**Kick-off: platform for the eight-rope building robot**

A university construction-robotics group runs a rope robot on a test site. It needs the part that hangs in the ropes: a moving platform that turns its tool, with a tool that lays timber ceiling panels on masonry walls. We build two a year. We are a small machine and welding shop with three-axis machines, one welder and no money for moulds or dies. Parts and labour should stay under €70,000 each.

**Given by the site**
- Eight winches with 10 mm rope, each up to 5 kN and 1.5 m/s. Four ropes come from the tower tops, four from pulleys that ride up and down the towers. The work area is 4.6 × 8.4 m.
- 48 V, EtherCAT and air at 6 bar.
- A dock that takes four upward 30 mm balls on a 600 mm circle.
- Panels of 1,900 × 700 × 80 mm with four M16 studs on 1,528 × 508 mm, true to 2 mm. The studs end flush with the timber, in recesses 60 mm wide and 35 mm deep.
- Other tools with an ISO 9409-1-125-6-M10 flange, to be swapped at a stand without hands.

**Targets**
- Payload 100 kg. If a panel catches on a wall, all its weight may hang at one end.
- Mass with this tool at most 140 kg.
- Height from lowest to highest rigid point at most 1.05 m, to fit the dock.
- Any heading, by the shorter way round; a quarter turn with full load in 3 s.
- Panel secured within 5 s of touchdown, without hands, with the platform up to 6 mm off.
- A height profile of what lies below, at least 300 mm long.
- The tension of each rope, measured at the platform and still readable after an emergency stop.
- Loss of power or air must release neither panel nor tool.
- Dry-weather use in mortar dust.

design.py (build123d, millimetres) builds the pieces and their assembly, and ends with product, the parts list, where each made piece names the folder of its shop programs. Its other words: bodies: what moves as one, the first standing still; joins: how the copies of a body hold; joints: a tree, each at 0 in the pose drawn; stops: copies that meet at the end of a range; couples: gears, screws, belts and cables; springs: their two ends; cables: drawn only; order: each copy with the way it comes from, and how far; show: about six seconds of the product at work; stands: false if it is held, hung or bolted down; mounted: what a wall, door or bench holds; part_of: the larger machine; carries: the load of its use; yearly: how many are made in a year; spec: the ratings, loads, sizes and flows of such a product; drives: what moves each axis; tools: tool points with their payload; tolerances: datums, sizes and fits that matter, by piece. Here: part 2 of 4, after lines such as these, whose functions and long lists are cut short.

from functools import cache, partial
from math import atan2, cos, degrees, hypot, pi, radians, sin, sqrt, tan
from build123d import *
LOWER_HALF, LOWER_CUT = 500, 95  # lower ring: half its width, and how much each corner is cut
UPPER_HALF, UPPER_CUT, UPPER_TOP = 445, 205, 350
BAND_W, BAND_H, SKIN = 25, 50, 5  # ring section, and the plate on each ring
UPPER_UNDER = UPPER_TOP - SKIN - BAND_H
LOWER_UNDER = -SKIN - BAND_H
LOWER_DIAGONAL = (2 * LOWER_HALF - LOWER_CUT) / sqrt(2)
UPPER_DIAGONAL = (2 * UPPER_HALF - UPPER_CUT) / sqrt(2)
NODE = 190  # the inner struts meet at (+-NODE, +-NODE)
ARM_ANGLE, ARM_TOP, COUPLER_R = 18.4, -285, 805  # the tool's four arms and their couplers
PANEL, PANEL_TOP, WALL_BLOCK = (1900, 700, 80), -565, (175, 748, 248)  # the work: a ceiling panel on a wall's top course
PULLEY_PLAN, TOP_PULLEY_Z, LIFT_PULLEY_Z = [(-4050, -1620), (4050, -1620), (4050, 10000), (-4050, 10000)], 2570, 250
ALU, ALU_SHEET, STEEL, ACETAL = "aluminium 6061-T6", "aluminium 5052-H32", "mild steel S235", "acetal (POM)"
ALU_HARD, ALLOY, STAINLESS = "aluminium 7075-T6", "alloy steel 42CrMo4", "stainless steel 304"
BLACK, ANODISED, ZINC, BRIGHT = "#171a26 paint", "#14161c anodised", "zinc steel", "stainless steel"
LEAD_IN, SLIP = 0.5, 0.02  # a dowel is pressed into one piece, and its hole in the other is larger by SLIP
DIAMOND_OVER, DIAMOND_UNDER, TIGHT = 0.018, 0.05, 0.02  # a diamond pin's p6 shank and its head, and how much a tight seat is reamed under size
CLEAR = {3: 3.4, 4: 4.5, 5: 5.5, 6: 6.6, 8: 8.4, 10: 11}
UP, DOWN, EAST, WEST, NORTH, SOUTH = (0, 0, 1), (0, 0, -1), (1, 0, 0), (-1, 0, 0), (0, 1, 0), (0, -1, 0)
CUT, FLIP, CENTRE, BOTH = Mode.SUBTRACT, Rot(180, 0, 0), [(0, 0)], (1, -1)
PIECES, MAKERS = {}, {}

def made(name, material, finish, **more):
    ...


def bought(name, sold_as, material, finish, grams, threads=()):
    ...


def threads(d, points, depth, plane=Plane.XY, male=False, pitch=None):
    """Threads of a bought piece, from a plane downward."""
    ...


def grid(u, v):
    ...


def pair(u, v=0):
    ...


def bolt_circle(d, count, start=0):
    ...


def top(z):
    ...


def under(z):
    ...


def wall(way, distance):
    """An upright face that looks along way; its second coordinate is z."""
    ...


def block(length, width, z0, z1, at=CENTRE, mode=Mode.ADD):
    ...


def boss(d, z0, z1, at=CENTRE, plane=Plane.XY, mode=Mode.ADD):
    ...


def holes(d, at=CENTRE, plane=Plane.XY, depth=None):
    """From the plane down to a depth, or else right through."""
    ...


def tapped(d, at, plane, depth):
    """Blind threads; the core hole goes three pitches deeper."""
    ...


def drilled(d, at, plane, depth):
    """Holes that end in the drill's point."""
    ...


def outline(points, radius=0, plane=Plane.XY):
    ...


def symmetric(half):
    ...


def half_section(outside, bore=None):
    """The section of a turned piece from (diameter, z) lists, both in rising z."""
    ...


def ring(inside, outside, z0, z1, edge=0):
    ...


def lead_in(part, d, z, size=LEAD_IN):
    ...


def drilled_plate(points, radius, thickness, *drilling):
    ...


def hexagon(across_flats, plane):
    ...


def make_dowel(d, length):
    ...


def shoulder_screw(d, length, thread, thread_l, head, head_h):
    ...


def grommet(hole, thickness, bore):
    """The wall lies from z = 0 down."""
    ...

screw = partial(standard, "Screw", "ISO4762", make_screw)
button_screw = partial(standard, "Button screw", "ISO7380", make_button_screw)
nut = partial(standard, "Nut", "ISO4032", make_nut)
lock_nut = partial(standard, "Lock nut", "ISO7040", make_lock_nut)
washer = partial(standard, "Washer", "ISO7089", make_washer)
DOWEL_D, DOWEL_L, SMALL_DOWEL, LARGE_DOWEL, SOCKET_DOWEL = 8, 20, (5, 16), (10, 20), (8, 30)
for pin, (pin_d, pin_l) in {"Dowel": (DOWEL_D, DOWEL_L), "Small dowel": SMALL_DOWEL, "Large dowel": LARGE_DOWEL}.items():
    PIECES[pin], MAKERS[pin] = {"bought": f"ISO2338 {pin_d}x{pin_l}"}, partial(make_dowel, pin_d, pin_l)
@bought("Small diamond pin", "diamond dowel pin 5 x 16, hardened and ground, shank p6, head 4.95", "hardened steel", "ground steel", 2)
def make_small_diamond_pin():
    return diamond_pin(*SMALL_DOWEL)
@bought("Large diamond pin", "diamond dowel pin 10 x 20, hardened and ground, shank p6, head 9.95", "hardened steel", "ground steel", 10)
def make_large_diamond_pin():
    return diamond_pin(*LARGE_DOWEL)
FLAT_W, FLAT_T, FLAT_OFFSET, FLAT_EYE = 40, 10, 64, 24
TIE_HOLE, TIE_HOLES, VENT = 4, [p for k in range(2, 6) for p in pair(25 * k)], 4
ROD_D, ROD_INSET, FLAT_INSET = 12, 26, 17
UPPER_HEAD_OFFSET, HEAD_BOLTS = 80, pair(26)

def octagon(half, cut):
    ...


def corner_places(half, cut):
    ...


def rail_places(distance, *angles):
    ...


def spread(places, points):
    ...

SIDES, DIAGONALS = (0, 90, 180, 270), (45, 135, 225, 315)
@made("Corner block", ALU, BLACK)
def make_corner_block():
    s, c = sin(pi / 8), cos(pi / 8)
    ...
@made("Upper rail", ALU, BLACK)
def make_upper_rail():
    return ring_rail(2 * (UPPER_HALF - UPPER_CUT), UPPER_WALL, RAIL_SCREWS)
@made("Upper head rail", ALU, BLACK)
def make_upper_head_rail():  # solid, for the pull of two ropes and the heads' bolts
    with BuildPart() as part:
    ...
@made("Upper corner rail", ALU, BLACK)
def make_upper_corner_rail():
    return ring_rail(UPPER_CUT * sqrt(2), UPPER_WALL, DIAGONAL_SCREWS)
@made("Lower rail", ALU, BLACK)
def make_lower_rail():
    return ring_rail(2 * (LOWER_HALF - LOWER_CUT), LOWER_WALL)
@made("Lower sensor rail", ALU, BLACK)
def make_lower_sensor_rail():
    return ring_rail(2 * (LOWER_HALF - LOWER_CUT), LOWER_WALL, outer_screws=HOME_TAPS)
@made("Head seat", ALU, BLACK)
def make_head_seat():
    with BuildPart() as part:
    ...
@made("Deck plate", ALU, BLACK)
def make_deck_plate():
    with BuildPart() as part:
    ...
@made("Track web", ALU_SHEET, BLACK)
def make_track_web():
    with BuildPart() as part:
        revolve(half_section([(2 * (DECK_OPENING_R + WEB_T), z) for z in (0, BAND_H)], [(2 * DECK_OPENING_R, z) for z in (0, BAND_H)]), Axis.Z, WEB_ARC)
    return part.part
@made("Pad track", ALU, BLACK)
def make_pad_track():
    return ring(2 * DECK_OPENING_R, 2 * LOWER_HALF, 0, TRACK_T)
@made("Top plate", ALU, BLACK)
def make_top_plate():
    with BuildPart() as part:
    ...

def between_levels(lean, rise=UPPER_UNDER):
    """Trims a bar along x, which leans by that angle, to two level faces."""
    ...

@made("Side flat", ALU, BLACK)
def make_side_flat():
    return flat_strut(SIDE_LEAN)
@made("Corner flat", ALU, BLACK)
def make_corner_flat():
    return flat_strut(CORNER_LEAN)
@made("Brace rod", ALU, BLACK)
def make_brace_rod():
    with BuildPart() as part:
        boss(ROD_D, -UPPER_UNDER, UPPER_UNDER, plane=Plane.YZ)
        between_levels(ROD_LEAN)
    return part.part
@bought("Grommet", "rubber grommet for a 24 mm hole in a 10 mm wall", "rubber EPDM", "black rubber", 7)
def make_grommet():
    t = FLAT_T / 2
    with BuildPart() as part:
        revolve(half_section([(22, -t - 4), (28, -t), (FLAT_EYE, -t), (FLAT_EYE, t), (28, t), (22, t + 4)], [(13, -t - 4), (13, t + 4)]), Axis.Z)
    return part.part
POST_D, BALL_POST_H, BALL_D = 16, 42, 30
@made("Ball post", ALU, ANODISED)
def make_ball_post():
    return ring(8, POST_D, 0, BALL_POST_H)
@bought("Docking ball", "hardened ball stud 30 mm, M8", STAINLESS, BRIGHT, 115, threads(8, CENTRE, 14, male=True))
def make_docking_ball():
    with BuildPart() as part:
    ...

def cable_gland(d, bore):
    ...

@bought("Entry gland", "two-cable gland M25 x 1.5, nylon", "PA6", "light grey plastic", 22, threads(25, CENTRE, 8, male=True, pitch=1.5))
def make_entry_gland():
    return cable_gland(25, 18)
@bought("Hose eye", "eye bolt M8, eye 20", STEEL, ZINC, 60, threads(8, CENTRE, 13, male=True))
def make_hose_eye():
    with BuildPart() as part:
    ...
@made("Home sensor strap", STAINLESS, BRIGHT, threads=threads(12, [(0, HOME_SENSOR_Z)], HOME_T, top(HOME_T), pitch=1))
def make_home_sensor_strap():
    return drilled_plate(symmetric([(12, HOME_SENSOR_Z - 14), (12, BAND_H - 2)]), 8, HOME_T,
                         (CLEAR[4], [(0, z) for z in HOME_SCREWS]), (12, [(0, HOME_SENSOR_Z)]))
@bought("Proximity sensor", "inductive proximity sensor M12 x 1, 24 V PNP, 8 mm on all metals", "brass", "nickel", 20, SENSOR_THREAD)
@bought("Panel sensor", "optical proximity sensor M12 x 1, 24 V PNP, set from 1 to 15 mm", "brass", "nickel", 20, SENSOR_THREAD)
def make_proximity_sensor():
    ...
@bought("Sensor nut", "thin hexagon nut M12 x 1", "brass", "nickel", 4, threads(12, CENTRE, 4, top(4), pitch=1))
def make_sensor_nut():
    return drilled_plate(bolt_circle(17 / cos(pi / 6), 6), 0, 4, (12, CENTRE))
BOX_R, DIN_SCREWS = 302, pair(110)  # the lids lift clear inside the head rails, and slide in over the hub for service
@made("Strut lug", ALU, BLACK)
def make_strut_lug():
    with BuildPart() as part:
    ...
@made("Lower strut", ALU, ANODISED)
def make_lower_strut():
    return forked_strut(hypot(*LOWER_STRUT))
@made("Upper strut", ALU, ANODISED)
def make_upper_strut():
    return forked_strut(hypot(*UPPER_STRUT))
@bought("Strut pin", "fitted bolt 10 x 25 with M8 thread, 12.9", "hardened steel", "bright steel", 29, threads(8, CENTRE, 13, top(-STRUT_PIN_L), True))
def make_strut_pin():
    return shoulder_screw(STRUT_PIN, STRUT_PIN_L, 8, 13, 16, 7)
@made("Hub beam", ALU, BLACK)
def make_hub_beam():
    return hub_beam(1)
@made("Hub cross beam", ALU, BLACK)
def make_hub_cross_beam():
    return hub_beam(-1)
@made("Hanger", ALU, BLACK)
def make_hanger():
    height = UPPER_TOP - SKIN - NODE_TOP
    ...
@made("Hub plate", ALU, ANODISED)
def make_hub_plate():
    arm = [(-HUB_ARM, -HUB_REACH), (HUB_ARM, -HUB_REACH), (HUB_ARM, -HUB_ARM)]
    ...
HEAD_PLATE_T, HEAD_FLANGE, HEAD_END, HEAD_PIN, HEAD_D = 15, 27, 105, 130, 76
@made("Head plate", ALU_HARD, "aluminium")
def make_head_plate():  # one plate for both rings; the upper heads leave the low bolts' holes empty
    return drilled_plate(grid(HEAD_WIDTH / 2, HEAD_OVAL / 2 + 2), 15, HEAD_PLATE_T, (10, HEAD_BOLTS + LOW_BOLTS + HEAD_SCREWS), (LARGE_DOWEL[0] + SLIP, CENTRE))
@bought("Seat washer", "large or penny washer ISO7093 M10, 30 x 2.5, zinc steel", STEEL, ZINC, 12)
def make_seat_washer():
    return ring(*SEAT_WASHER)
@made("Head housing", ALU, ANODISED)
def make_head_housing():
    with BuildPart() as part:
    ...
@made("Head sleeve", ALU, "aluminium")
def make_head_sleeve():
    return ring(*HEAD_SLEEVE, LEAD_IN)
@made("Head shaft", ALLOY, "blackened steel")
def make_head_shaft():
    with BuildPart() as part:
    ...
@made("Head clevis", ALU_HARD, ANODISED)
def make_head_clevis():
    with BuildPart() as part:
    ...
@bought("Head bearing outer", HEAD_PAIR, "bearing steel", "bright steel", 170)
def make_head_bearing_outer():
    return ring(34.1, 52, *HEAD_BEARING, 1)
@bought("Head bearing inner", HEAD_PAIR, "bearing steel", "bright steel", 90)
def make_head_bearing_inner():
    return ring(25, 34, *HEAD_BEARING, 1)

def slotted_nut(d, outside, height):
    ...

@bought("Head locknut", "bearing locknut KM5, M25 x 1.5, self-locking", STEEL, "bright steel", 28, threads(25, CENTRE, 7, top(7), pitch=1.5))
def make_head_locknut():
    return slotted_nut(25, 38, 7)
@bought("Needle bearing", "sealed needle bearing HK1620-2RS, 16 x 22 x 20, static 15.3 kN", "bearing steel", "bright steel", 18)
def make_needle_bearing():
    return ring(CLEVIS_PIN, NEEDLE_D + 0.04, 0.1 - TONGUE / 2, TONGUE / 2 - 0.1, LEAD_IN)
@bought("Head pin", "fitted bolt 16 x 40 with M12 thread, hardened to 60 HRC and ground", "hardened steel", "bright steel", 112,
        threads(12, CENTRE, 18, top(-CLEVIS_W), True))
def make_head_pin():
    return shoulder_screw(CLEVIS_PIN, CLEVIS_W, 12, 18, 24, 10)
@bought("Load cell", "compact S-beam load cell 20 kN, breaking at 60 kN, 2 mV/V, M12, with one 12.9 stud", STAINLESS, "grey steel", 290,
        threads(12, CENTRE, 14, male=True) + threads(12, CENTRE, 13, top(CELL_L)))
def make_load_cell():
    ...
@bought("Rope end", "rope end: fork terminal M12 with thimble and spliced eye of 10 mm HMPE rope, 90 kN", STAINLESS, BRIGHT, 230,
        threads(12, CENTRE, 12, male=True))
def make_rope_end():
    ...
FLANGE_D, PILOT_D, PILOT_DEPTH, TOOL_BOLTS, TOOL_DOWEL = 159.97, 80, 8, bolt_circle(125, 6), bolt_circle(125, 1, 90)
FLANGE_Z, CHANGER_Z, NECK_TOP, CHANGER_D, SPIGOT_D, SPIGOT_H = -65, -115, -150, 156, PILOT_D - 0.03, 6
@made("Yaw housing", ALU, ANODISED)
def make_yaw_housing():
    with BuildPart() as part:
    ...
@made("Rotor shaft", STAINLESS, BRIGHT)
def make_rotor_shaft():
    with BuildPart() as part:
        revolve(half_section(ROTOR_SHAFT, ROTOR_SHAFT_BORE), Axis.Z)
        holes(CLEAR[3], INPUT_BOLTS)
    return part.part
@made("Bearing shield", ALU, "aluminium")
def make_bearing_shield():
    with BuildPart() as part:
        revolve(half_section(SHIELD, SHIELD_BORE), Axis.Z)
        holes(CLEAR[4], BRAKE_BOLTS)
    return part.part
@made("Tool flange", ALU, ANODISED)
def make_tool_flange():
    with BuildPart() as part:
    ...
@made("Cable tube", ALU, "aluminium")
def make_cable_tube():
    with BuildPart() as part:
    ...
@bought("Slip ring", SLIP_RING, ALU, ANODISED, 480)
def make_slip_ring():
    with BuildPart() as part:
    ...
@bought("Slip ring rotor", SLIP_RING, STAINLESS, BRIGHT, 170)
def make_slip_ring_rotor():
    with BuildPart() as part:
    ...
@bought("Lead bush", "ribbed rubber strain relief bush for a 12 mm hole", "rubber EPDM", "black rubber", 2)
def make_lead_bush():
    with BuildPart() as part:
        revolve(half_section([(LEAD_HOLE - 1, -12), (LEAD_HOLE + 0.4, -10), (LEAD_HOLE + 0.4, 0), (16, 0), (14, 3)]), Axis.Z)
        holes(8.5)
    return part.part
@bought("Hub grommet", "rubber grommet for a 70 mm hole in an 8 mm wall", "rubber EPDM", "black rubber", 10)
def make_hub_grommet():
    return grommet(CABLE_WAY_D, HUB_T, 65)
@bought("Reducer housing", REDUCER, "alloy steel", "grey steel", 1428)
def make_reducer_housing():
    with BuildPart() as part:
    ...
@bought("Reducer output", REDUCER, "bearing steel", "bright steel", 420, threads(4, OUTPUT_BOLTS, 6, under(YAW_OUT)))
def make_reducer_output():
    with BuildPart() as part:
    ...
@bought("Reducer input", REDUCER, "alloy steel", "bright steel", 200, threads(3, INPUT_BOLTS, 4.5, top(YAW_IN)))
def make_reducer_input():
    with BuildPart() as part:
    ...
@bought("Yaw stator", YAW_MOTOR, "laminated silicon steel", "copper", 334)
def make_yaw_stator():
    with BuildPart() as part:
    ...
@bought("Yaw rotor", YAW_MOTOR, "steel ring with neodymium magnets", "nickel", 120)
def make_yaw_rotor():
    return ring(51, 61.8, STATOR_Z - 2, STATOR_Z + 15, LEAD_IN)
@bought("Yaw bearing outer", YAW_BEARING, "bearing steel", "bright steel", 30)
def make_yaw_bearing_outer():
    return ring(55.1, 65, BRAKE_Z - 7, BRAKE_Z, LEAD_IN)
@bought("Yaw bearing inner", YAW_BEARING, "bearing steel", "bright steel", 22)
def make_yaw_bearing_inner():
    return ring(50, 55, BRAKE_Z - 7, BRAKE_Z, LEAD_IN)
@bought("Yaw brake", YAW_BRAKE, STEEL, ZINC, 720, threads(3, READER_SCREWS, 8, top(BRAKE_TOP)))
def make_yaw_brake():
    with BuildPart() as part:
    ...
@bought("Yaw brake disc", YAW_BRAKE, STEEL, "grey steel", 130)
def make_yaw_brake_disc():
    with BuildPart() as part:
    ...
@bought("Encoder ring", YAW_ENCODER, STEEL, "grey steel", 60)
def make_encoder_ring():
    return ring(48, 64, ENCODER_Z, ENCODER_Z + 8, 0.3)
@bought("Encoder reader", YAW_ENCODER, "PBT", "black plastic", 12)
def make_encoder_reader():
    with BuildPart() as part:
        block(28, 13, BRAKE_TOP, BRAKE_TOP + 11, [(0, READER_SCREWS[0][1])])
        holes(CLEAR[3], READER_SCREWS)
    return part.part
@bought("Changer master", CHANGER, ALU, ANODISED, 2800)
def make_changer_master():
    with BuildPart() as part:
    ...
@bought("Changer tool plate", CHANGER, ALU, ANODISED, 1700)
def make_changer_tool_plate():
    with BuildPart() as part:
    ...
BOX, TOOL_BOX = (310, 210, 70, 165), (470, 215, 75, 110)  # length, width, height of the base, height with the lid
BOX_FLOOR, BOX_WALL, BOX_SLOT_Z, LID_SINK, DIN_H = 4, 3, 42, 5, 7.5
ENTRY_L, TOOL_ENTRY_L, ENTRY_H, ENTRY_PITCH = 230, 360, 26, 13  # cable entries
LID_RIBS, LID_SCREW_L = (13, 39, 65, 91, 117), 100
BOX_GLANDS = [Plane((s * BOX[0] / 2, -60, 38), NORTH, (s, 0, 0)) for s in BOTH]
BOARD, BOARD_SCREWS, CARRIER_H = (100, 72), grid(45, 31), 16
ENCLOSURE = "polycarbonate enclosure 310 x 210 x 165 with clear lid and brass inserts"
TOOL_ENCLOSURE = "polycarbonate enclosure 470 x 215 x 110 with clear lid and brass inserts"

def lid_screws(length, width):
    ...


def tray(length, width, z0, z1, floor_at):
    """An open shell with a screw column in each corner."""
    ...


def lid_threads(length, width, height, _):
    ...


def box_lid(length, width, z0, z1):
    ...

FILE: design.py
@bought("Box base", ENCLOSURE, "PC", "#c4c9d6 plastic", 560, lid_threads(*BOX))
def make_box_base():
    with BuildPart() as part:
        tray(*BOX[:2], 0, BOX[2], BOX_FLOOR)
        holes(4, lid_screws(*BOX[:2]), top(BOX[2]), 12)
        for d, depth in ((34, 0.8), (22, 1.6)):  # knock-outs
            holes(d, pair(104, 35) + pair(52, 35) + [(0, 35)], wall(SOUTH, BOX[1] / 2), depth)
        for plane in BOX_GLANDS:
            holes(16.2, CENTRE, plane, BOX_WALL)
        block(ENTRY_L, 10, BOX_SLOT_Z - ENTRY_H / 2, BOX_SLOT_Z + ENTRY_H / 2, [(0, BOX[1] / 2)], CUT)
        holes(CLEAR[5], DIN_SCREWS)
    return part.part


@bought("Box lid", ENCLOSURE, "PC", "clear", 600)
def make_box_lid():
    return box_lid(*BOX)


@bought("Lid screw", "captive knurled screw M4 x 100 with hexagon socket", STAINLESS, BRIGHT, 16, threads(4, CENTRE, 12, top(12 - LID_SCREW_L), True))
def make_lid_screw():  # fingers undo it under the top plate, and it stays in the lid
    with BuildPart() as part:
        revolve(half_section([(4, -LID_SCREW_L), (4, 12 - LID_SCREW_L), (3, 13 - LID_SCREW_L), (3, 0), (8, 0), (8, 6), (16, 6), (16, 9.5)]), Axis.Z)
        extrude(hexagon(3, top(9.5)), -2.5, mode=CUT)
    return part.part


@bought("Tool box base", TOOL_ENCLOSURE, "PC", "#c4c9d6 plastic", 850, lid_threads(*TOOL_BOX))
def make_tool_box_base():
    with BuildPart() as part:
        tray(*TOOL_BOX[:2], 0, TOOL_BOX[2], BOX_FLOOR)
        chamfer(part.faces().sort_by(Axis.Z)[0].edges(), 4)
        holes(4, lid_screws(*TOOL_BOX[:2]), top(TOOL_BOX[2]), 12)
        block(TOOL_ENTRY_L, 10, BOX_SLOT_Z - ENTRY_H / 2, BOX_SLOT_Z + ENTRY_H / 2, [(0, -TOOL_BOX[1] / 2)], CUT)
        holes(CLEAR[5], DIN_SCREWS)
    return part.part


@bought("Tool box lid", TOOL_ENCLOSURE, "PC", "clear", 540)
def make_tool_box_lid():
    return box_lid(*TOOL_BOX)


@bought("Box gland", "short cable gland M16 x 1.5, nylon", "PA6", "black plastic", 8, threads(16, CENTRE, 8, male=True, pitch=1.5))
def make_box_gland():
    return cable_gland(16, 7)


@bought("Gland nut", "locknut M16 x 1.5, nylon", "PA6", "black plastic", 2, threads(16, CENTRE, 5, top(5), pitch=1.5))
def make_gland_nut():
    return drilled_plate(bolt_circle(22 / cos(pi / 6), 6), 0, 5, (16, CENTRE))


def entry_lanes(length):
    count = length // ENTRY_PITCH
    return [ENTRY_PITCH * (k - count // 2) for k in range(count)]


def entry_strip(length):
    # Each membrane grips its cable or stays shut; all are drawn open
    with BuildPart() as part:
        block(length + 10, ENTRY_H + 8, 0, 3)
        block(length, ENTRY_H, -BOX_WALL, 0)
        block(length, ENTRY_H + 1.2, -BOX_WALL - 2, -BOX_WALL)
        holes(10.5, [(x, 0) for x in entry_lanes(length)])
    return part.part


@bought("Entry strip", "multiple grommet with strain relief, 17 cables of 4 to 10 mm", "rubber EPDM", "grey rubber", 45)
def make_entry_strip():
    return entry_strip(ENTRY_L)


@bought("Tool entry strip", "multiple grommet with strain relief, 27 cables of 4 to 10 mm", "rubber EPDM", "grey rubber", 70)
def make_tool_entry_strip():
    return entry_strip(TOOL_ENTRY_L)


@bought("Mounting rail", "top-hat rail EN 60715, 35 x 7.5, 280 long", STEEL, ZINC, 95)
def make_mounting_rail():
    with BuildPart() as part:
        block(280, 27, 0, DIN_H)
        block(280, 35, DIN_H - 1, DIN_H)
        block(280, 25, 1, DIN_H, mode=CUT)
        holes(CLEAR[5], DIN_SCREWS)
    return part.part


# The modules in the boxes are chosen for the drives and sensors
def rail_clip(length):
    """Two sprung hooks with lead-ins for the EN 60715 rail."""
    extrude(outline(symmetric([(18, -3), (17, -1.1), (17.5, -1.1), (17.5, 0)]), plane=Plane.YZ), length / 2, both=True, mode=CUT)


def rail_module(length, width, height, slices):
    """A unit that clips on the 35 mm rail, whose top is z = 0."""
    with BuildPart() as part:
        block(length, width, -3, height - 15)
        block(length, width - 30, 0, height)
        rail_clip(length)
        block(1, width, height - 17, height, [(length * (k / slices - 0.5), 0) for k in range(1, slices)], CUT)
    return part.part


@bought("Bus module", "EtherCAT coupler with two strain-gauge terminals and digital inputs and outputs, 24 V 5 W", "PC", "light grey plastic", 380)
def make_bus_module():
    return rail_module(96, 100, 68, 8)


@bought("Converter", "DC/DC converter 48 V to 24 V 120 W, rail mounting", ALU, "aluminium", 520)
def make_converter():
    return rail_module(50, 100, 90, 2)


@bought("Breaker block", "electronic circuit breaker 48 V 50 A, channels of 4, 4, 16 and 25 A, the last two with safety cut-off", "PC", "light grey plastic", 250)
def make_breaker_block():
    return rail_module(54, 100, 68, 4)


@bought("Yaw servo drive", "EtherCAT servo drive 48 V, 10 A, 28 A peak, with safe torque off and brake output", ALU, "dark grey plastic", 450)
def make_yaw_servo_drive():
    return rail_module(110, 100, 95, 11)


@bought("Valve block", "3/2 solenoid valve block 24 V 2 W, vented at rest, with spool sensor, G1/4, 6 bar", ALU, "aluminium", 250)
def make_valve_block():
    return rail_module(50, 100, 65, 2)


@bought("Safety terminal", "safety terminal, four two-channel inputs and four two-channel outputs, 24 V 3 W", "PC", "yellow plastic", 150)
def make_safety_terminal():
    return rail_module(48, 100, 68, 2)


@bought("Tool terminals", "EtherCAT coupler with fused 48 V feeds, Ethernet port, stepper, analogue and digital terminals, 24 V 12 W", "PC", "light grey plastic", 900)
def make_tool_terminals():
    return rail_module(216, 100, 68, 18)


@bought("Board carrier", "rail carrier for a 100 x 72 board", "PA6", "green plastic", 60, threads(3, BOARD_SCREWS, 8, top(CARRIER_H)))
def make_board_carrier():
    with BuildPart() as part:
        block(BOARD[0] + 4, BOARD[1] + 4, -3, CARRIER_H - 6)
        rail_clip(BOARD[0] + 4)
        boss(7, 0, CARRIER_H, BOARD_SCREWS)
        holes(3, BOARD_SCREWS, top(CARRIER_H), 8)
    return part.part


@made("Fuse board", "FR4", "green plastic")
def make_fuse_board():  # shares the 24 V rail out to four fused branches
    return drilled_plate(grid(BOARD[0] / 2, BOARD[1] / 2), 0, 1.6, (3.2, BOARD_SCREWS))


@bought("Work light", "self-adhesive LED bar, blue, 24 V 6 W", "PC", "#2a4dff plastic", 50)
def make_work_light():
    return drilled_plate(grid(140, 7), 3, 7)


# ---------------------------------------------------------------- ceiling-panel tool
ARM_W, ARM_H, ARM_WALL, ARM_EDGE, ARM_ROOT, ARM_END = 80, 60, 3, 4, 135, 897
ARM_HOLE, ARM_PITCH = 22, 65
ARM_UNDER = ARM_TOP - ARM_H
TOOL_PLATE, TOOL_PLATE_T = grid(260, 112), 6
NECK_D, NECK_WALL, NECK_FLANGE_T = 100, 5, 19
NECK_FOOT, NECK_HEAD = ARM_TOP + TOOL_PLATE_T, NECK_TOP - NECK_FLANGE_T
BRACE_D, BRACE_WALL, BRACE_LEAN, BRACE_HEAD_R = 20, 2, 45, 65  # a brace from the neck flange to each arm takes the tilting moment past the top plate
BRACE_RISE = NECK_HEAD - NECK_FOOT
STEADY_R, STEADY_W, STEADY_WALL, STEADY_TOP = 490, 30, 3, LOWER_UNDER - 30  # posts that meet the round track if a panel tilts the tool
PLUG_CAP, PAD_H, PAD_GAP = 4, 10, 0.5  # the gap closes at about half the 258 N m that the reducer bears; the pads screw 3 mm each way
STEADY_BORE = STEADY_W - 2 * STEADY_WALL
SERVO_W, SERVO_H, SERVO_PILOT, SERVO_BOLTS, SERVO_SOCKETS = 58, 178, 38, grid(23.5, 23.5), pair(10, 148)
BOX_BACK, BOX_TOP, STRAP_W, STRAP_T, STRAP_R, STRAP_LEG = -132, -112, 80, 4, 6, 62
STRAP_H = BOX_TOP + 2 - ARM_TOP - TOOL_PLATE_T
STRAP_HOLE = BOX_TOP - TOOL_BOX[1] / 2 - ARM_TOP - TOOL_PLATE_T
STRAP_SCREWS = pair(25, 40)
CAMERA_BOLTS, CAMERA_SCREWS = [(850, -ARM_H / 2), (880, -ARM_H / 2)], [(955, 45), (955, -105)]  # along the arm and above its top
OUTRIGGER_R, OUTRIGGER_SCREWS, OUTRIGGER_H, SENSOR_POST_AT, SENSOR_POST_H = 872, [(-12, 26), (-12, -26)], 25, [(17, -32)], 100
SLIDE_STOP, SLIDE_SCREW_AT, SLIDE_BAR = 180, (45, 28.5), (30, 150, 16, 41)  # laser slide, below the tool
SLIDE_RAIL_HOLES, SLIDE_CAR_SCREWS = [(x, 0) for x in range(-180, 181, 40)], grid(10, 12.5)
SLIDE_RAIL_SCREWS, CAR_THREAD, CAR_SINK_D, CAR_SINK = SLIDE_RAIL_HOLES[:4] + SLIDE_RAIL_HOLES[-4:], 4, 6.5, 3.5
SLIDE_ANGLE, SLIDE_FOOT_SCREWS = (50, 5, 44), [(30, 12), (30, -12)]  # leg, wall, width
SLIDE_ENDS = [Pos(0, SLIDE_SCREW_AT[0]) * Rot(0, 0, a) * Pos(-SLIDE_STOP - SLIDE_ANGLE[1], 0) for a in (180, 0)]
LASER_SCREWS, LEAD_NUT_SCREWS, LEAD_CLIP_AT, LEAD_CLIP_EYE = pair(8, SLIDE_SCREW_AT[1]), pair(8), (-6, 28), (11, 7)
STAND_SWITCH, STAND_SWITCH_PLACE, STAND_SWITCH_SCREWS = (26, 40, 19), Pos(230, -20), [(0, 11), (0, -11)]


def tool_arm(with_camera):
    with BuildPart() as part:
        with BuildSketch(Plane.YZ.offset(ARM_ROOT)), Locations((0, -ARM_H / 2)):
            RectangleRounded(ARM_W, ARM_H, ARM_EDGE)
            RectangleRounded(ARM_W - 2 * ARM_WALL, ARM_H - 2 * ARM_WALL, ARM_EDGE - ARM_WALL, mode=CUT)
        extrude(amount=ARM_END - ARM_ROOT)
        holes(ARM_HOLE, [(COUPLER_R - k * ARM_PITCH, -ARM_H / 2) for k in range(9)], Plane.XZ)
        holes(SERVO_PILOT, [(COUPLER_R, 0)])
        holes(CLEAR[5], spread([Pos(COUPLER_R, 0)], SERVO_BOLTS))
        if with_camera:
            holes(CLEAR[6], CAMERA_BOLTS, wall(SOUTH, ARM_W / 2), ARM_WALL)
            holes(CLEAR[5], spread([Pos(OUTRIGGER_R, 0)], OUTRIGGER_SCREWS), depth=ARM_WALL)
    return part.part


@made("Tool arm", ALU, BLACK)
def make_tool_arm():
    return tool_arm(False)


@made("Camera arm", ALU, BLACK)
def make_camera_arm():
    return tool_arm(True)


@bought("Arm grommet", "rubber grommet for a 22 mm hole in a 3 mm wall", "rubber EPDM", "black rubber", 2)
def make_arm_grommet():
    return grommet(ARM_HOLE, ARM_WALL, 17)


ARM_SPACER = (10, 70, ARM_H - 2 * ARM_WALL)  # fitted to the tube, so that the servo's screws clamp solid metal


@made("Arm spacer", ALU, "aluminium")
def make_arm_spacer():
    return drilled_plate(grid(ARM_SPACER[0] / 2, ARM_SPACER[1] / 2), 0, ARM_SPACER[2], (CLEAR[5], [(0, v) for _, v in SERVO_BOLTS[1:3]]))


STRAP_PLACES = [Pos(x, BOX_BACK) for x, _ in DIN_SCREWS]


@made("Tool top plate", ALU, BLACK)
def make_tool_top_plate():
    return drilled_plate(TOOL_PLATE, 20, TOOL_PLATE_T, (70, CENTRE), (6, spread(STRAP_PLACES, STRAP_SCREWS)))


@made("Tool bottom plate", ALU, BLACK)
def make_tool_bottom_plate():
    return drilled_plate(TOOL_PLATE, 20, TOOL_PLATE_T, (3, SLIDE_RAIL_SCREWS),
                         (4, spread(SLIDE_ENDS, SLIDE_FOOT_SCREWS) + spread([STAND_SWITCH_PLACE], STAND_SWITCH_SCREWS)))


@made("Tool neck", ALU, BLACK)
def make_tool_neck():
    return ring(NECK_D - 2 * NECK_WALL, NECK_D, NECK_FOOT, NECK_HEAD)


@made("Neck brace", ALU, BLACK)
def make_neck_brace():
    with BuildPart() as part:
        boss(BRACE_D, -BRACE_RISE, BRACE_RISE, plane=Plane.YZ)
        holes(BRACE_D - 2 * BRACE_WALL, plane=Plane.YZ)
        between_levels(BRACE_LEAN, BRACE_RISE)
        holes(VENT, CENTRE, under(-BRACE_D / 2), BRACE_D / 2)  # vent for welding
    return part.part


@made("Neck flange", ALU, BLACK)
def make_neck_flange():
    with BuildPart() as part:
        boss(FLANGE_D, NECK_HEAD, NECK_TOP)
        holes(PILOT_D)
        lead_in(part, PILOT_D, NECK_TOP, 0.3)
        holes(10, TOOL_BOLTS)
        holes(LARGE_DOWEL[0], TOOL_DOWEL)
    return part.part


@made("Steady post", ALU, BLACK)
def make_steady_post():
    with BuildPart() as part:
        block(STEADY_W, STEADY_W, ARM_TOP, STEADY_TOP)
        block(STEADY_BORE, STEADY_BORE, ARM_TOP, STEADY_TOP, mode=CUT)
    return part.part


@bought("Post plug", "ribbed tube plug with M8 brass insert, for 30 x 30 x 3 tube", "PA6", "black plastic", 18,
        threads(8, CENTRE, 24, top(STEADY_TOP + PLUG_CAP)))
def make_post_plug():  # its ribs, 0.5 over the bore, are drawn as pressed in
    with BuildPart() as part:
        block(STEADY_W, STEADY_W, STEADY_TOP, STEADY_TOP + PLUG_CAP)
        block(STEADY_BORE + 0.05, STEADY_BORE + 0.05, STEADY_TOP - 20, STEADY_TOP)
        holes(8)
    return part.part


@bought("Steady pad", "screw glide 30 mm, nylon on an M8 x 35 stem", "PA6", "black plastic", 22, threads(8, CENTRE, 35, male=True))
def make_steady_pad():
    with BuildPart() as part:
        revolve(half_section([(8, -35), (8, 0), (STEADY_W, 0), (STEADY_W, PAD_H - 3), (STEADY_W - 10, PAD_H)]), Axis.Z)
    return part.part


@bought("Stand sensor", "coded RFID safety sensor with two outputs, 24 V 1 W", "PBT", "black plastic", 40)
def make_stand_sensor():  # reads the tag of the tool's stand; nowhere else can the changer let the tool go
    return drilled_plate(grid(STAND_SWITCH[0] / 2, STAND_SWITCH[1] / 2), 3, STAND_SWITCH[2], (CLEAR[4], STAND_SWITCH_SCREWS))


@made("Box strap", ALU_SHEET, BLACK)
def make_box_strap():
    t, h = STRAP_T, STRAP_H
    with BuildPart() as part:
        with BuildSketch(Plane.YZ) as side:
            Polygon((0, 0), (STRAP_LEG, 0), (STRAP_LEG, t), (t, t), (t, h + t), (-STRAP_LEG, h + t), (-STRAP_LEG, h), (0, h), align=None)
            for corner, radius in (((t, t), STRAP_R), ((0, h), STRAP_R), ((0, 0), STRAP_R + t), ((t, h + t), STRAP_R + t)):
                fillet(side.vertices().sort_by_distance((*corner, 0))[0], radius)
        extrude(amount=STRAP_W / 2, both=True)
        holes(CLEAR[6], STRAP_SCREWS)
        holes(CLEAR[5], [(0, STRAP_HOLE)], Plane.XZ)
    return part.part


# Couplers; z = 0 is the arm's underside. The feet are set down on the panel, and the sunk M16 anchor pushes a sprung socket back. The servo then screws
# the socket down until it hangs in its pins, with 2 N m for 1.2 kN, five times its share of the load; the peak torque only undoes it. A coupler counts as
# closed only if that torque comes after 6 to 9 turns. The socket hangs by a greased wobble link on two crossed pins: the link's barrel heads rock in
# spindle and socket, so that the socket floats each way, and the spring brings it back to the middle
COUPLER_PLATE, CHEEK_T = (125, 64, 15), 6
SEAT_D, SEAT_DEPTH, SEAT_LIP = 42, 12.2, 36  # seat of a 6004
CHEEK_SCREWS, FOOT_BARS, FOOT_W = pair(48, -COUPLER_PLATE[2] / 2), pair(54, -126), 20  # the bars are the soles
CHEEK = [(62, 0), (62, -16), (47, -20), (47, -88), (74, -106), (74, -122), (62, -136), (46, -136), (38, -122), (28, -136), (17, -136), (17, -126), (28, -104), (28, -20)]
SPINDLE_MOUTH, SPINDLE_TOP, SPINDLE_THREAD, SPINDLE_NECK, SERVO_SHAFT = -118, 45, (-2, 9), 18, 12
FLOAT, SOCKET_TRAVEL, ENGAGED = 3, 20, 15  # sideways, upward, and the length of thread that holds
LINK_D, LINK_WAIST, LINK_END, LINK_PIN, LINK_SLOT, LINK_PIN_L, LINK_PIN_Z, SOCKET_PIN_Z = 21.8, 17, 9, 8, 8.1, 30, -48, -114
LINK_EYE, LINK_LAND, LINK_MOUTH = 8.3, 4, 9.2  # each pin bears on a short land in the middle of its eye, and drives by the wider mouths
LINK_ROOM, LINK_ROOM_TOP = 22, LINK_PIN_Z + LINK_END + SOCKET_TRAVEL + 1
LINK_HEAD = [(LINK_D - 3, -LINK_END), (LINK_D - 1, 1 - LINK_END), (LINK_D, -1), (LINK_D, 1)]
LINK = [*[(d, SOCKET_PIN_Z + z) for d, z in LINK_HEAD], (LINK_WAIST, (SOCKET_PIN_Z + LINK_PIN_Z) / 2), *[(d, LINK_PIN_Z - z) for d, z in reversed(LINK_HEAD)]]
LINK_EYES = {NORTH: LINK_PIN_Z, SOUTH: LINK_PIN_Z, EAST: SOCKET_PIN_Z, WEST: SOCKET_PIN_Z}
WOBBLE = round(degrees(atan2(FLOAT, LINK_PIN_Z - SOCKET_PIN_Z)), 1)
SPRING_D, SPRING_WIRE, SPRING_COILS, SPRING_FREE, SPRING_FOOT, SPRING_HEAD = 26, 1.6, 4, 52, -105, -62
SPINDLE_WAIST, SERVO_BORE = LINK_PIN_L - 0.2, 28
SPINDLE = [(44, SPINDLE_MOUTH), (46, SPINDLE_MOUTH + 2), (46, -84), (40, -68), (SPINDLE_WAIST, -56), (SPINDLE_WAIST, -16), (26, -14), (26, -SEAT_DEPTH),
           (20.01, -SEAT_DEPTH), (20.01, -4), (20, -3), (20, SPINDLE_THREAD[1] - 1), (SPINDLE_NECK, SPINDLE_THREAD[1]),
           (SPINDLE_NECK, SPINDLE_TOP - 0.5), (SPINDLE_NECK - 1, SPINDLE_TOP)]
SPINDLE_BORE = [(41, SPINDLE_MOUTH), (40, SPINDLE_MOUTH + LEAD_IN), (40, -82), (30, -69), (SPRING_D + 1, SPRING_HEAD), (LINK_ROOM, SPRING_HEAD), (LINK_ROOM, LINK_ROOM_TOP)]
SOLE, SOCKET_TOP, SOCKET_FLOOR = min(z for _, z in CHEEK), SPRING_FOOT + 2, SOCKET_PIN_Z - LINK_END - 1
SOCKET_PIN_SEAT = SOCKET_DOWEL[0] - TIGHT  # the panel hangs on this pin, and only its fit keeps it in place
SOCKET_THREAD = SOLE - ENGAGED
SOCKET_MOUTH = SOCKET_THREAD - 16  # a cone of 30 degrees a side catches an anchor that lies 9 mm off
SOCKET = [(36, SOCKET_MOUTH), (38, SOCKET_MOUTH + 1), (38, SOCKET_MOUTH + 6), (31, SOCKET_MOUTH + 14), (31, SOCKET_TOP - LEAD_IN), (30, SOCKET_TOP)]
SOCKET_BORE = [(34, SOCKET_MOUTH), (16, SOCKET_THREAD), (16, SOCKET_FLOOR), (LINK_ROOM, SOCKET_FLOOR), (LINK_ROOM, SPRING_FOOT),
               (SPRING_D + 1, SPRING_FOOT), (SPRING_D + 1, SOCKET_TOP)]
KEY_W, KEY_L, KEYWAY_L = 4, 20, 24  # the gearhead's key, DIN 6885 A 4 x 4 x 20
SERVO = "integrated servo motor 58 mm, 48 V 200 W, with planetary gearhead 10 to 1, keyed shaft, encoder and brake"
COUPLER_BEARING = "BEARING 6004"


@made("Coupler plate", ALU, ANODISED)
def make_coupler_plate():
    length, width, t = COUPLER_PLATE
    with BuildPart() as part:
        block(length, width, -t, 0)
        holes(SEAT_LIP)
        holes(SEAT_D, depth=SEAT_DEPTH)
        holes(5, SERVO_BOLTS)
        for way in (NORTH, SOUTH):
            tapped(5, CHEEK_SCREWS, wall(way, width / 2), 12)
    return part.part


@made("Coupler cheek", ALU, ANODISED)
def make_coupler_cheek():
    return drilled_plate(symmetric(CHEEK), 2, CHEEK_T, (CLEAR[5], CHEEK_SCREWS + FOOT_BARS), (8, [p for z in (-36, -56, -76, -96) for p in pair(37.5, z)]))


@made("Foot bar", ALU, ANODISED, threads=threads(12, CENTRE, FOOT_W, top(FOOT_W / 2), pitch=1))
def make_foot_bar():
    with BuildPart() as part:
        Box(FOOT_W, COUPLER_PLATE[1], FOOT_W)
        holes(12)  # M12 x 1
        for way in (NORTH, SOUTH):
            tapped(5, CENTRE, wall(way, COUPLER_PLATE[1] / 2), 12)
    return part.part


@made("Coupler spindle", ALLOY, ZINC, threads=threads(20, CENTRE, SPINDLE_THREAD[1] - 1 - SPINDLE_THREAD[0], top(SPINDLE_THREAD[1] - 1), True, 1))
def make_coupler_spindle():
    with BuildPart() as part:
        revolve(half_section(SPINDLE), Axis.Z)
        revolve(half_section(SPINDLE_BORE), Axis.Z, mode=CUT)
        with BuildSketch(Plane.XZ), Locations((0, LINK_PIN_Z + SOCKET_TRAVEL / 2)):
            SlotCenterToCenter(SOCKET_TRAVEL, LINK_SLOT, rotation=90)
        extrude(amount=SPINDLE_WAIST, both=True, mode=CUT)
        holes(SERVO_SHAFT, CENTRE, top(SPINDLE_TOP), SERVO_BORE)
        lead_in(part, SERVO_SHAFT, SPINDLE_TOP, 0.4)
        with BuildSketch(Plane.XZ), Locations((0, SPINDLE_TOP)):
            SlotOverall(2 * KEYWAY_L, KEY_W, rotation=90)
        extrude(amount=SPINDLE_NECK, mode=CUT)
    return part.part


@made("Coupler link", ALLOY, ZINC)
def make_coupler_link():
    with BuildPart() as part:
        revolve(half_section(LINK), Axis.Z)
        for way, z in LINK_EYES.items():
            holes(LINK_EYE, [(0, z)], wall(way, LINK_D / 2))
            drilled(LINK_MOUTH, [(0, z)], wall(way, LINK_ROOM / 2), (LINK_ROOM - LINK_LAND) / 2)
    return part.part


@made("Coupler socket", ALLOY, ZINC)
def make_coupler_socket():
    with BuildPart() as part:
        revolve(half_section(SOCKET, SOCKET_BORE), Axis.Z)  # M16
        holes(SOCKET_PIN_SEAT, [(0, SOCKET_PIN_Z)], Plane.YZ)
    return part.part


@made("Socket spring", "spring steel", "bright steel")
def make_socket_spring():
    return ring(SPRING_D - 2 * SPRING_WIRE, SPRING_D, 0, SPRING_HEAD - SPRING_FOOT)


@bought("Socket pin", "hardened dowel pin 8 m6 x 30, steel, ISO 8734", "hardened steel, 60 HRC", "ground steel", 12)
def make_socket_pin():
    return make_dowel(*SOCKET_DOWEL)


@bought("Link pin", "fitted bolt 8 x 30 with M6 thread, 12.9", "hardened steel", "bright steel", 19, threads(6, CENTRE, 11, top(-LINK_PIN_L), True))
def make_link_pin():
    return shoulder_screw(LINK_PIN, LINK_PIN_L, 6, 11, 13, 5.5)


def make_coupler_bearing_outer():
    return ring(27.1, 42, 0, 12, LEAD_IN)


def make_coupler_bearing_inner():
    return ring(20, 27, 0, 12, LEAD_IN)


PIECES |= {"Coupler bearing outer": {"bought": COUPLER_BEARING}, "Coupler bearing inner": {"bought": COUPLER_BEARING}}
MAKERS |= {"Coupler bearing outer": make_coupler_bearing_outer, "Coupler bearing inner": make_coupler_bearing_inner}


@bought("Spindle locknut", "bearing locknut KM4, M20 x 1, self-locking", STEEL, "bright steel", 19, threads(20, CENTRE, 6, top(6), pitch=1))
def make_spindle_locknut():
    return slotted_nut(20, 32, 6)


@bought("Coupler servo", SERVO, ALU, "#14161c paint", 1600, threads(12, SERVO_SOCKETS, 9, wall(EAST, SERVO_W / 2 + 16), True, 1))
def make_coupler_servo():
    with BuildPart() as part:
        block(SERVO_W - 2, SERVO_W - 2, 0, SERVO_H)
        for z0, z1 in ((12, 122), (125, 136), (138, 148), (150, 160), (162, SERVO_H - 2)):  # gearhead and motor, ribbed drive, lid
            block(SERVO_W, SERVO_W, z0, z1)
        block(12, 12, 8, SERVO_H, grid(24.5, 24.5), CUT)
        extrude(outline(grid(SERVO_W / 2, SERVO_W / 2), 4), 8)
        boss(SERVO_PILOT - 0.1, -2.5, 0)
        boss(12.1, -2.5, 20, mode=CUT)
        holes(CLEAR[5], SERVO_BOLTS)
        boss(12, 0, 16, SERVO_SOCKETS, wall(EAST, SERVO_W / 2))
    return part.part


@bought("Coupler servo shaft", SERVO, STEEL, "bright steel", 50)
def make_coupler_servo_shaft():
    with BuildPart() as part:
        boss(11.98, -40, 19.9)
        with BuildSketch(Plane.XZ), Locations((0, -27)):
            SlotOverall(KEY_L, KEY_W - 0.02, rotation=90)
        extrude(amount=7.5)
    return part.part


PLUG_L, PLUG_THREAD = 58, threads(12, CENTRE, 9, top(9), pitch=1)  # the servos' power and bus plugs differ in their coding


@bought("Servo plug", "keyed cable plug M12, straight, 63 V 16 A", "PA6", "black plastic", 25, PLUG_THREAD)
@bought("Camera plug", "keyed cable plug M12, straight, 8 poles", "PA6", "orange plastic", 25, PLUG_THREAD)
def make_servo_plug():
    with BuildPart() as part:
        revolve(half_section([(17, 0), (17, 14), (13, 14), (13, 17), (16, 17), (16, 42), (9, PLUG_L)]), Axis.Z)
        holes(12, CENTRE, under(0), 9)
    return part.part


CAMERA_PLATE_T, CAMERA = 8, (85, 220, 45)
CAMERA_SOCKET = [(52, CAMERA[2] / 2)]


@made("Camera plate", ALU, ANODISED)
def make_camera_plate():
    shape = [(836, -56), (900, -56), (935, -120), (975, -120), (975, 60), (935, 60), (900, 25), (878, 25), (878, 120), (850, 120), (850, 10), (836, -4)]
    tie_holes = [(864, z) for z in (45, 65, 85, 105)]  # in the mast that carries the tilt sensor's lead
    return drilled_plate(shape, 8, CAMERA_PLATE_T, (CLEAR[6], CAMERA_BOLTS + CAMERA_SCREWS + tie_holes), (34, [(938, -30)]))


@bought("Camera", "stereo camera with pattern projector, 24 V 10 W, Ethernet", ALU, "#14161c paint", 900,
        threads(6, [(0, 75), (0, -75)], 10, under(0)) + threads(12, CAMERA_SOCKET, 9, wall(EAST, CAMERA[0] / 2 + 12), True, 1))
def make_camera():
    width, height, depth = CAMERA
    with BuildPart() as part:
        extrude(outline(grid(width / 2, height / 2), 8), depth)
        chamfer(part.faces().sort_by(Axis.Z)[-1].edges(), 2)
        boss(6, depth, depth + 1.5, grid(33, 100) + pair(33, 20))  # lid screws
        holes(26, pair(20, depth / 2), wall(NORTH, height / 2), 3)  # lenses
        holes(6, [(0, 75), (0, -75)], under(0), 10)
        boss(12, 0, 12, CAMERA_SOCKET, wall(EAST, width / 2))
    return part.part

@made("Outrigger block", ALU, ANODISED)
def make_outrigger_block():
    with BuildPart() as part:
        block(50, ARM_W, 0, OUTRIGGER_H)
        holes(CLEAR[5], OUTRIGGER_SCREWS)
        holes(8, SENSOR_POST_AT)
    return part.part


SENSOR_POST = [(6, -14), (8, -13), (8, 0), (POST_D, 0), (POST_D, SENSOR_POST_H - 1), (POST_D - 2, SENSOR_POST_H)]


@bought("Sensor post", "mounting post 16 x 100, M8 stud, M6 thread", STAINLESS, BRIGHT, 160,
        threads(8, CENTRE, 14, male=True) + threads(6, CENTRE, 12, top(SENSOR_POST_H)))
def make_sensor_post():
    with BuildPart() as part:
        revolve(half_section(SENSOR_POST), Axis.Z)
        holes(6, CENTRE, top(SENSOR_POST_H), 12)
    return part.part


@bought("Tilt sensor", "two-axis inclination sensor, 24 V 1 W, M6 stud", "PBT", "black plastic", 45, threads(6, CENTRE, 10, male=True))
def make_tilt_sensor():
    with BuildPart() as part:
        extrude(outline(grid(14, 11), 3), 26)
        boss(6, -10, 0)
    return part.part


SLIDE_GUIDE = "linear guide MGN15, rail 400 long with carriage"
STEPPER = "NEMA 17 stepper motor 48 V 1.7 A with encoder, lead screw Tr8 x 8 x 375 and nut"  # it homes against its bracket
NEMA_17, MOTOR_PILOT, LEAD_NUT_BORE = grid(15.5, 15.5), 22.5, 10.5
NUT_NOTCH, BUSH_W, BUSH_T, BUSH_BORE = (7, 24), 42, 8, 8.2
NUT_SEAT = wall(EAST, SLIDE_BAR[0] / 2 - NUT_NOTCH[0])


@bought("Slide rail", SLIDE_GUIDE, "bearing steel", "ground steel", 424)
def make_slide_rail():
    with BuildPart() as part:
        block(400, 15, 0, 10)
        block(400, 2.4, 5.5, 8, [(0, 7.5), (0, -7.5)], CUT)
        holes(3.5, SLIDE_RAIL_HOLES)
        holes(6, SLIDE_RAIL_HOLES, top(10), 4.5)
    return part.part


@bought("Slide carriage", SLIDE_GUIDE, "bearing steel", "ground steel", 59, threads(3, SLIDE_CAR_SCREWS, CAR_THREAD, top(16)))
def make_slide_carriage():
    with BuildPart() as part:
        block(42.1, 32, 4, 16)
        block(42.1, 15.1, 4, 10.3, mode=CUT)
        block(42.1, 2.2, 5.55, 7.95, [(0, 7.5), (0, -7.5)])
        holes(3, SLIDE_CAR_SCREWS, top(16), CAR_THREAD)
    return part.part


@made("Slide bracket", ALU, "aluminium")
def make_slide_bracket():
    leg, t, width = SLIDE_ANGLE
    with BuildPart() as part:
        block(leg, width, 0, t, [(leg / 2, 0)])
        block(t, width, 0, leg, [(t / 2, 0)])
        holes(CLEAR[4], SLIDE_FOOT_SCREWS)
        holes(MOTOR_PILOT, [(0, SLIDE_SCREW_AT[1])], Plane.YZ)
        holes(CLEAR[3], spread([Pos(0, SLIDE_SCREW_AT[1])], NEMA_17), Plane.YZ)
    return part.part


@made("Laser bar", ALU, "aluminium")
def make_laser_bar():
    with BuildPart() as part:
        block(*SLIDE_BAR)
        holes(CLEAR[3], SLIDE_CAR_SCREWS)
        holes(CAR_SINK_D, SLIDE_CAR_SCREWS, top(SLIDE_BAR[3]), CAR_SINK)
        holes(LEAD_NUT_BORE, [SLIDE_SCREW_AT], Plane.YZ)
        block(2 * NUT_NOTCH[0], NUT_NOTCH[1], *SLIDE_BAR[2:], [(SLIDE_BAR[0] / 2, SLIDE_SCREW_AT[0])], CUT)
        tapped(3, spread([Pos(*SLIDE_SCREW_AT)], LEAD_NUT_SCREWS), NUT_SEAT, 8)
        tapped(4, [LEAD_CLIP_AT], top(SLIDE_BAR[3]), 10)
        for way in (NORTH, SOUTH):
            tapped(4, LASER_SCREWS, wall(way, SLIDE_BAR[1] / 2), 12)
    return part.part


@made("Screw bush", ACETAL, "black plastic")
def make_screw_bush():  # keeps the lead screw's far end from whipping
    return drilled_plate(grid(BUSH_W / 2, BUSH_W / 2), 0, BUSH_T, (BUSH_BORE, CENTRE), (3, NEMA_17))


@bought("Slide motor", STEPPER, STEEL, "black paint", 400, threads(3, NEMA_17, 5.5))
def make_slide_motor():
    with BuildPart() as part:
        extrude(outline(octagon(21.15, 4)), -68)
        boss(22, 0, 2)
        holes(8.1, CENTRE, top(2), 22)
        holes(3, NEMA_17, depth=5.5)
    return part.part


@bought("Slide screw", STEPPER, STAINLESS, BRIGHT, 125)
def make_slide_screw():
    with BuildPart() as part:
        boss(8, -19.9, 375)
    return part.part


@bought("Slide nut", STEPPER, "brass", "brass", 13)
def make_slide_nut():
    with BuildPart() as part:
        boss(22, 0, 3.5)
        boss(10.2, -11.5, 0)
        holes(8.1)
        holes(3.5, LEAD_NUT_SCREWS)
    return part.part


@bought("Distance laser", "laser distance sensor 50 to 1000 mm, 24 V 2 W", "zinc", "#1f4fa0 plastic", 70)
def make_distance_laser():
    with BuildPart() as part:
        extrude(outline(symmetric([(22, 20), (22, 70)]), 3), 20)
        holes(CLEAR[4], LASER_SCREWS)
        holes(12, pair(10, 10), wall(NORTH, 70), 1.5)
    return part.part


@bought("Lead clip", "nylon cable clamp, 8.5 mm, for an M4 screw", "PA6", "black plastic", 1)
def make_lead_clip():
    with BuildPart() as part:
        block(16, 10, 0, 2.5, [(3, 0)])
        boss(11.5, -5, 5, [LEAD_CLIP_EYE], Plane.XZ)
        holes(8.5, [LEAD_CLIP_EYE], Plane.XZ)
        holes(CLEAR[4])
    return part.part


# ---------------------------------------------------------------- the work
ARMS = [Rot(0, 0, a) for a in (180 + ARM_ANGLE, -ARM_ANGLE, ARM_ANGLE, 180 - ARM_ANGLE)]  # the last one carries the camera
ANCHORS, RECESS_D, RECESS_DEPTH = spread(ARMS, [(COUPLER_R, 0)]), 60, 35  # each anchor ends flush with the timber
PANEL_GAP = ARM_UNDER + SOLE - PANEL_TOP


@bought("Ceiling panel", "cross-laminated timber panel with four lifting anchors", "spruce", "spruce", 49000)
def make_ceiling_panel():
    with BuildPart() as part:
        block(*PANEL[:2], -PANEL[2], 0)
        holes(RECESS_D, ANCHORS, depth=RECESS_DEPTH)
        boss(13.5, -RECESS_DEPTH, 0, ANCHORS)  # M16 studs, drawn at their core
    return part.part


@bought("Wall block", "calcium silicate block 748 x 175 x 248", "stone", "white paint", 58000)
def make_wall_block():
    with BuildPart() as part:
        block(*WALL_BLOCK[:2], 0, WALL_BLOCK[2])
    return part.part


PIECES["Ceiling panel"]["prop"] = PIECES["Wall block"]["prop"] = True

# ---------------------------------------------------------------- putting it together
PLACES, BODIES, ORDER = {}, {"site": []}, []
JOINS, JOINTS, DRIVES, COUPLES, STOPS, SPRINGS, CABLES = [], [], [], [], [], [], []
ROPE, GREY, ORANGE, RED = "#c3cdee plastic", "grey plastic", "orange plastic", "red plastic"
GREEN, BLUE, LEAD = "#58c028 plastic", "#1f7dff plastic", "black plastic"


def on(plane, points=CENTRE):
    return [plane.location * Pos(u, v) for u, v in points]


def radial(z, points):
    """Places whose x points away from the axis."""
    return [Pos(x, y, z) * Rot(0, 0, degrees(atan2(y, x))) for x, y in points]


def join(kind, these, those):
    JOINS.extend([a, b, kind] for a in these for b in those)


def cable(d, finish, *routes):
    CABLES.append({"d": d, "finish": finish, "through": [point for route in routes for point in route]})


class Unit:
    """A sub-assembly: its place in the product, the body that carries it, and its steps in the order of assembly."""

    def __init__(self, place, body, steps):
        self.place, self.body, self.steps = place, body, steps

    def at(self, place=Location(), body=None):
        return Unit(self.place * place, body or self.body, self.steps)

    def point(self, *xyz):
        return [round(v, 3) for v in (self.place * Pos(*xyz)).position]

    def way(self, direction):
        return [round(v, 6) for v in ((self.place * Pos(*direction)).position - self.place.position).normalized()]

    def copy(self, piece, place=Location(), body=None):
        PLACES.setdefault(piece, []).append(self.place * place)
        name = f"{piece}-{len(PLACES[piece])}"
        BODIES.setdefault(body or self.body, []).append(name)
        return name

    def step(self, names, way=UP, travel=80, **more):
        self.steps.append({"put": names, **(more or {"from": self.way(way), "travel": travel})})
        return names

    def put(self, piece, places=(Location(),), way=UP, travel=80, body=None):
        return self.step([self.copy(piece, place, body) for place in places], way, travel)

    def fasten(self, piece, plane, points=CENTRE, travel=80):
        return self.put(piece, on(plane, points), plane.z_dir, travel)

    def aside(self, name, way=UP, travel=200):
        """A group that is built on the bench and then put in as one."""
        steps = []
        self.steps += [{"group": name, "steps": steps}, {"put": [f"@{name}"], "from": self.way(way), "travel": travel}]
        return Unit(self.place, self.body, steps)

    def joint(self, name, moves, kind="hinge", at=(0, 0, 0), axis=UP, **more):
        JOINTS.append({"name": name, "type": kind, "on": self.body, "moves": moves, "at": self.point(*at), "axis": self.way(axis), **more})

    def route(self, *points):
        """Cable points (x, y, z), or (x, y, z, direction)."""
        return [[self.body, self.point(*p[:3]), *map(self.way, p[3:])] for p in points]


def drive(joint, by, rated, peak, speed, brake=True):
    DRIVES.append({"joint": joint, "by": by, "rated": rated, "peak": peak, "speed": speed, "brake": brake})


def leaning(foot, head, low=0, high=UPPER_UNDER):
    """The place of a bar between two levels: the deck and the upper ring, unless others are given."""
    a, b = Vector(*foot, low), Vector(*head, high)
    along = (b - a).normalized()
    return Plane((a + b) / 2, along, Vector(UP) - along * along.Z).location


# The ropes cross: 1 to 4 run from the lower ring's corners up to the tower tops, 5 to 8 from the upper ring out to the travelling pulleys.
PULLEYS = {k + 4 * j: Vector(x, y, z) for k, (x, y) in enumerate(PULLEY_PLAN, 1) for j, z in enumerate((TOP_PULLEY_Z, LIFT_PULLEY_Z))}
HEADS = {k: Rot(0, 0, a - 135) * wall(EAST, LOWER_DIAGONAL).location * Pos(0, LOWER_UNDER + BAND_H / 2) for k, a in enumerate(SIDES, 1)}
HEADS |= {n: wall(way, UPPER_HALF).location * Pos(s * UPPER_HEAD_OFFSET, UPPER_UNDER + BAND_H / 2)
          for n, way, s in ((5, WEST, 1), (6, EAST, -1), (7, EAST, 1), (8, WEST, -1))}


def head_angles(n, moved=Location()):
    """Swivel and tilt at which head n points at its pulley."""
    aim = ((moved * HEADS[n] * Pos(0, 0, HEAD_PIN)).inverse() * Pos(PULLEYS[n])).position
    return degrees(atan2(aim.Y, aim.X)), degrees(atan2(hypot(aim.X, aim.Y), aim.Z))


# ---------------------------------------------------------------- platform
def flat_place(angle, lower, upper, offset):
    turn = [Rot(0, 0, angle)]
    return leaning(*spread(turn, [(lower - BAND_W / 2, offset), (upper - FLAT_INSET, offset)]))


SIDE_FLATS = {(a, s): flat_place(a, LOWER_HALF, UPPER_HALF, s * FLAT_OFFSET) for a in SIDES for s in BOTH}
CORNER_FLATS = {k + 1: flat_place(a - 135, LOWER_DIAGONAL, UPPER_DIAGONAL, 0) for k, a in enumerate(SIDES)}
CABLE_EYES = CORNER_FLATS | {5: SIDE_FLATS[180, 1], 6: SIDE_FLATS[0, -1], 7: SIDE_FLATS[0, 1], 8: SIDE_FLATS[180, -1]}
STRUT_PLANES = [Rot(0, 0, a) * Pos(0, s * NODE) for a in SIDES for s in BOTH]


def build_ring(unit, half, cut, side_rails, corner_rail):
    """Eight bars between eight corner blocks, TIG welded."""
    corners = unit.put("Corner block", corner_places(half, cut))
    for k, angle in enumerate(SIDES):
        join("weld", unit.put(side_rails[k % 2], rail_places(half, angle)), corners[2 * k:2 * k + 2])
        join("weld", unit.put(corner_rail, rail_places((2 * half - cut) / sqrt(2), angle + 45)), [corners[2 * k], corners[(2 * k + 3) % 8]])
    return corners
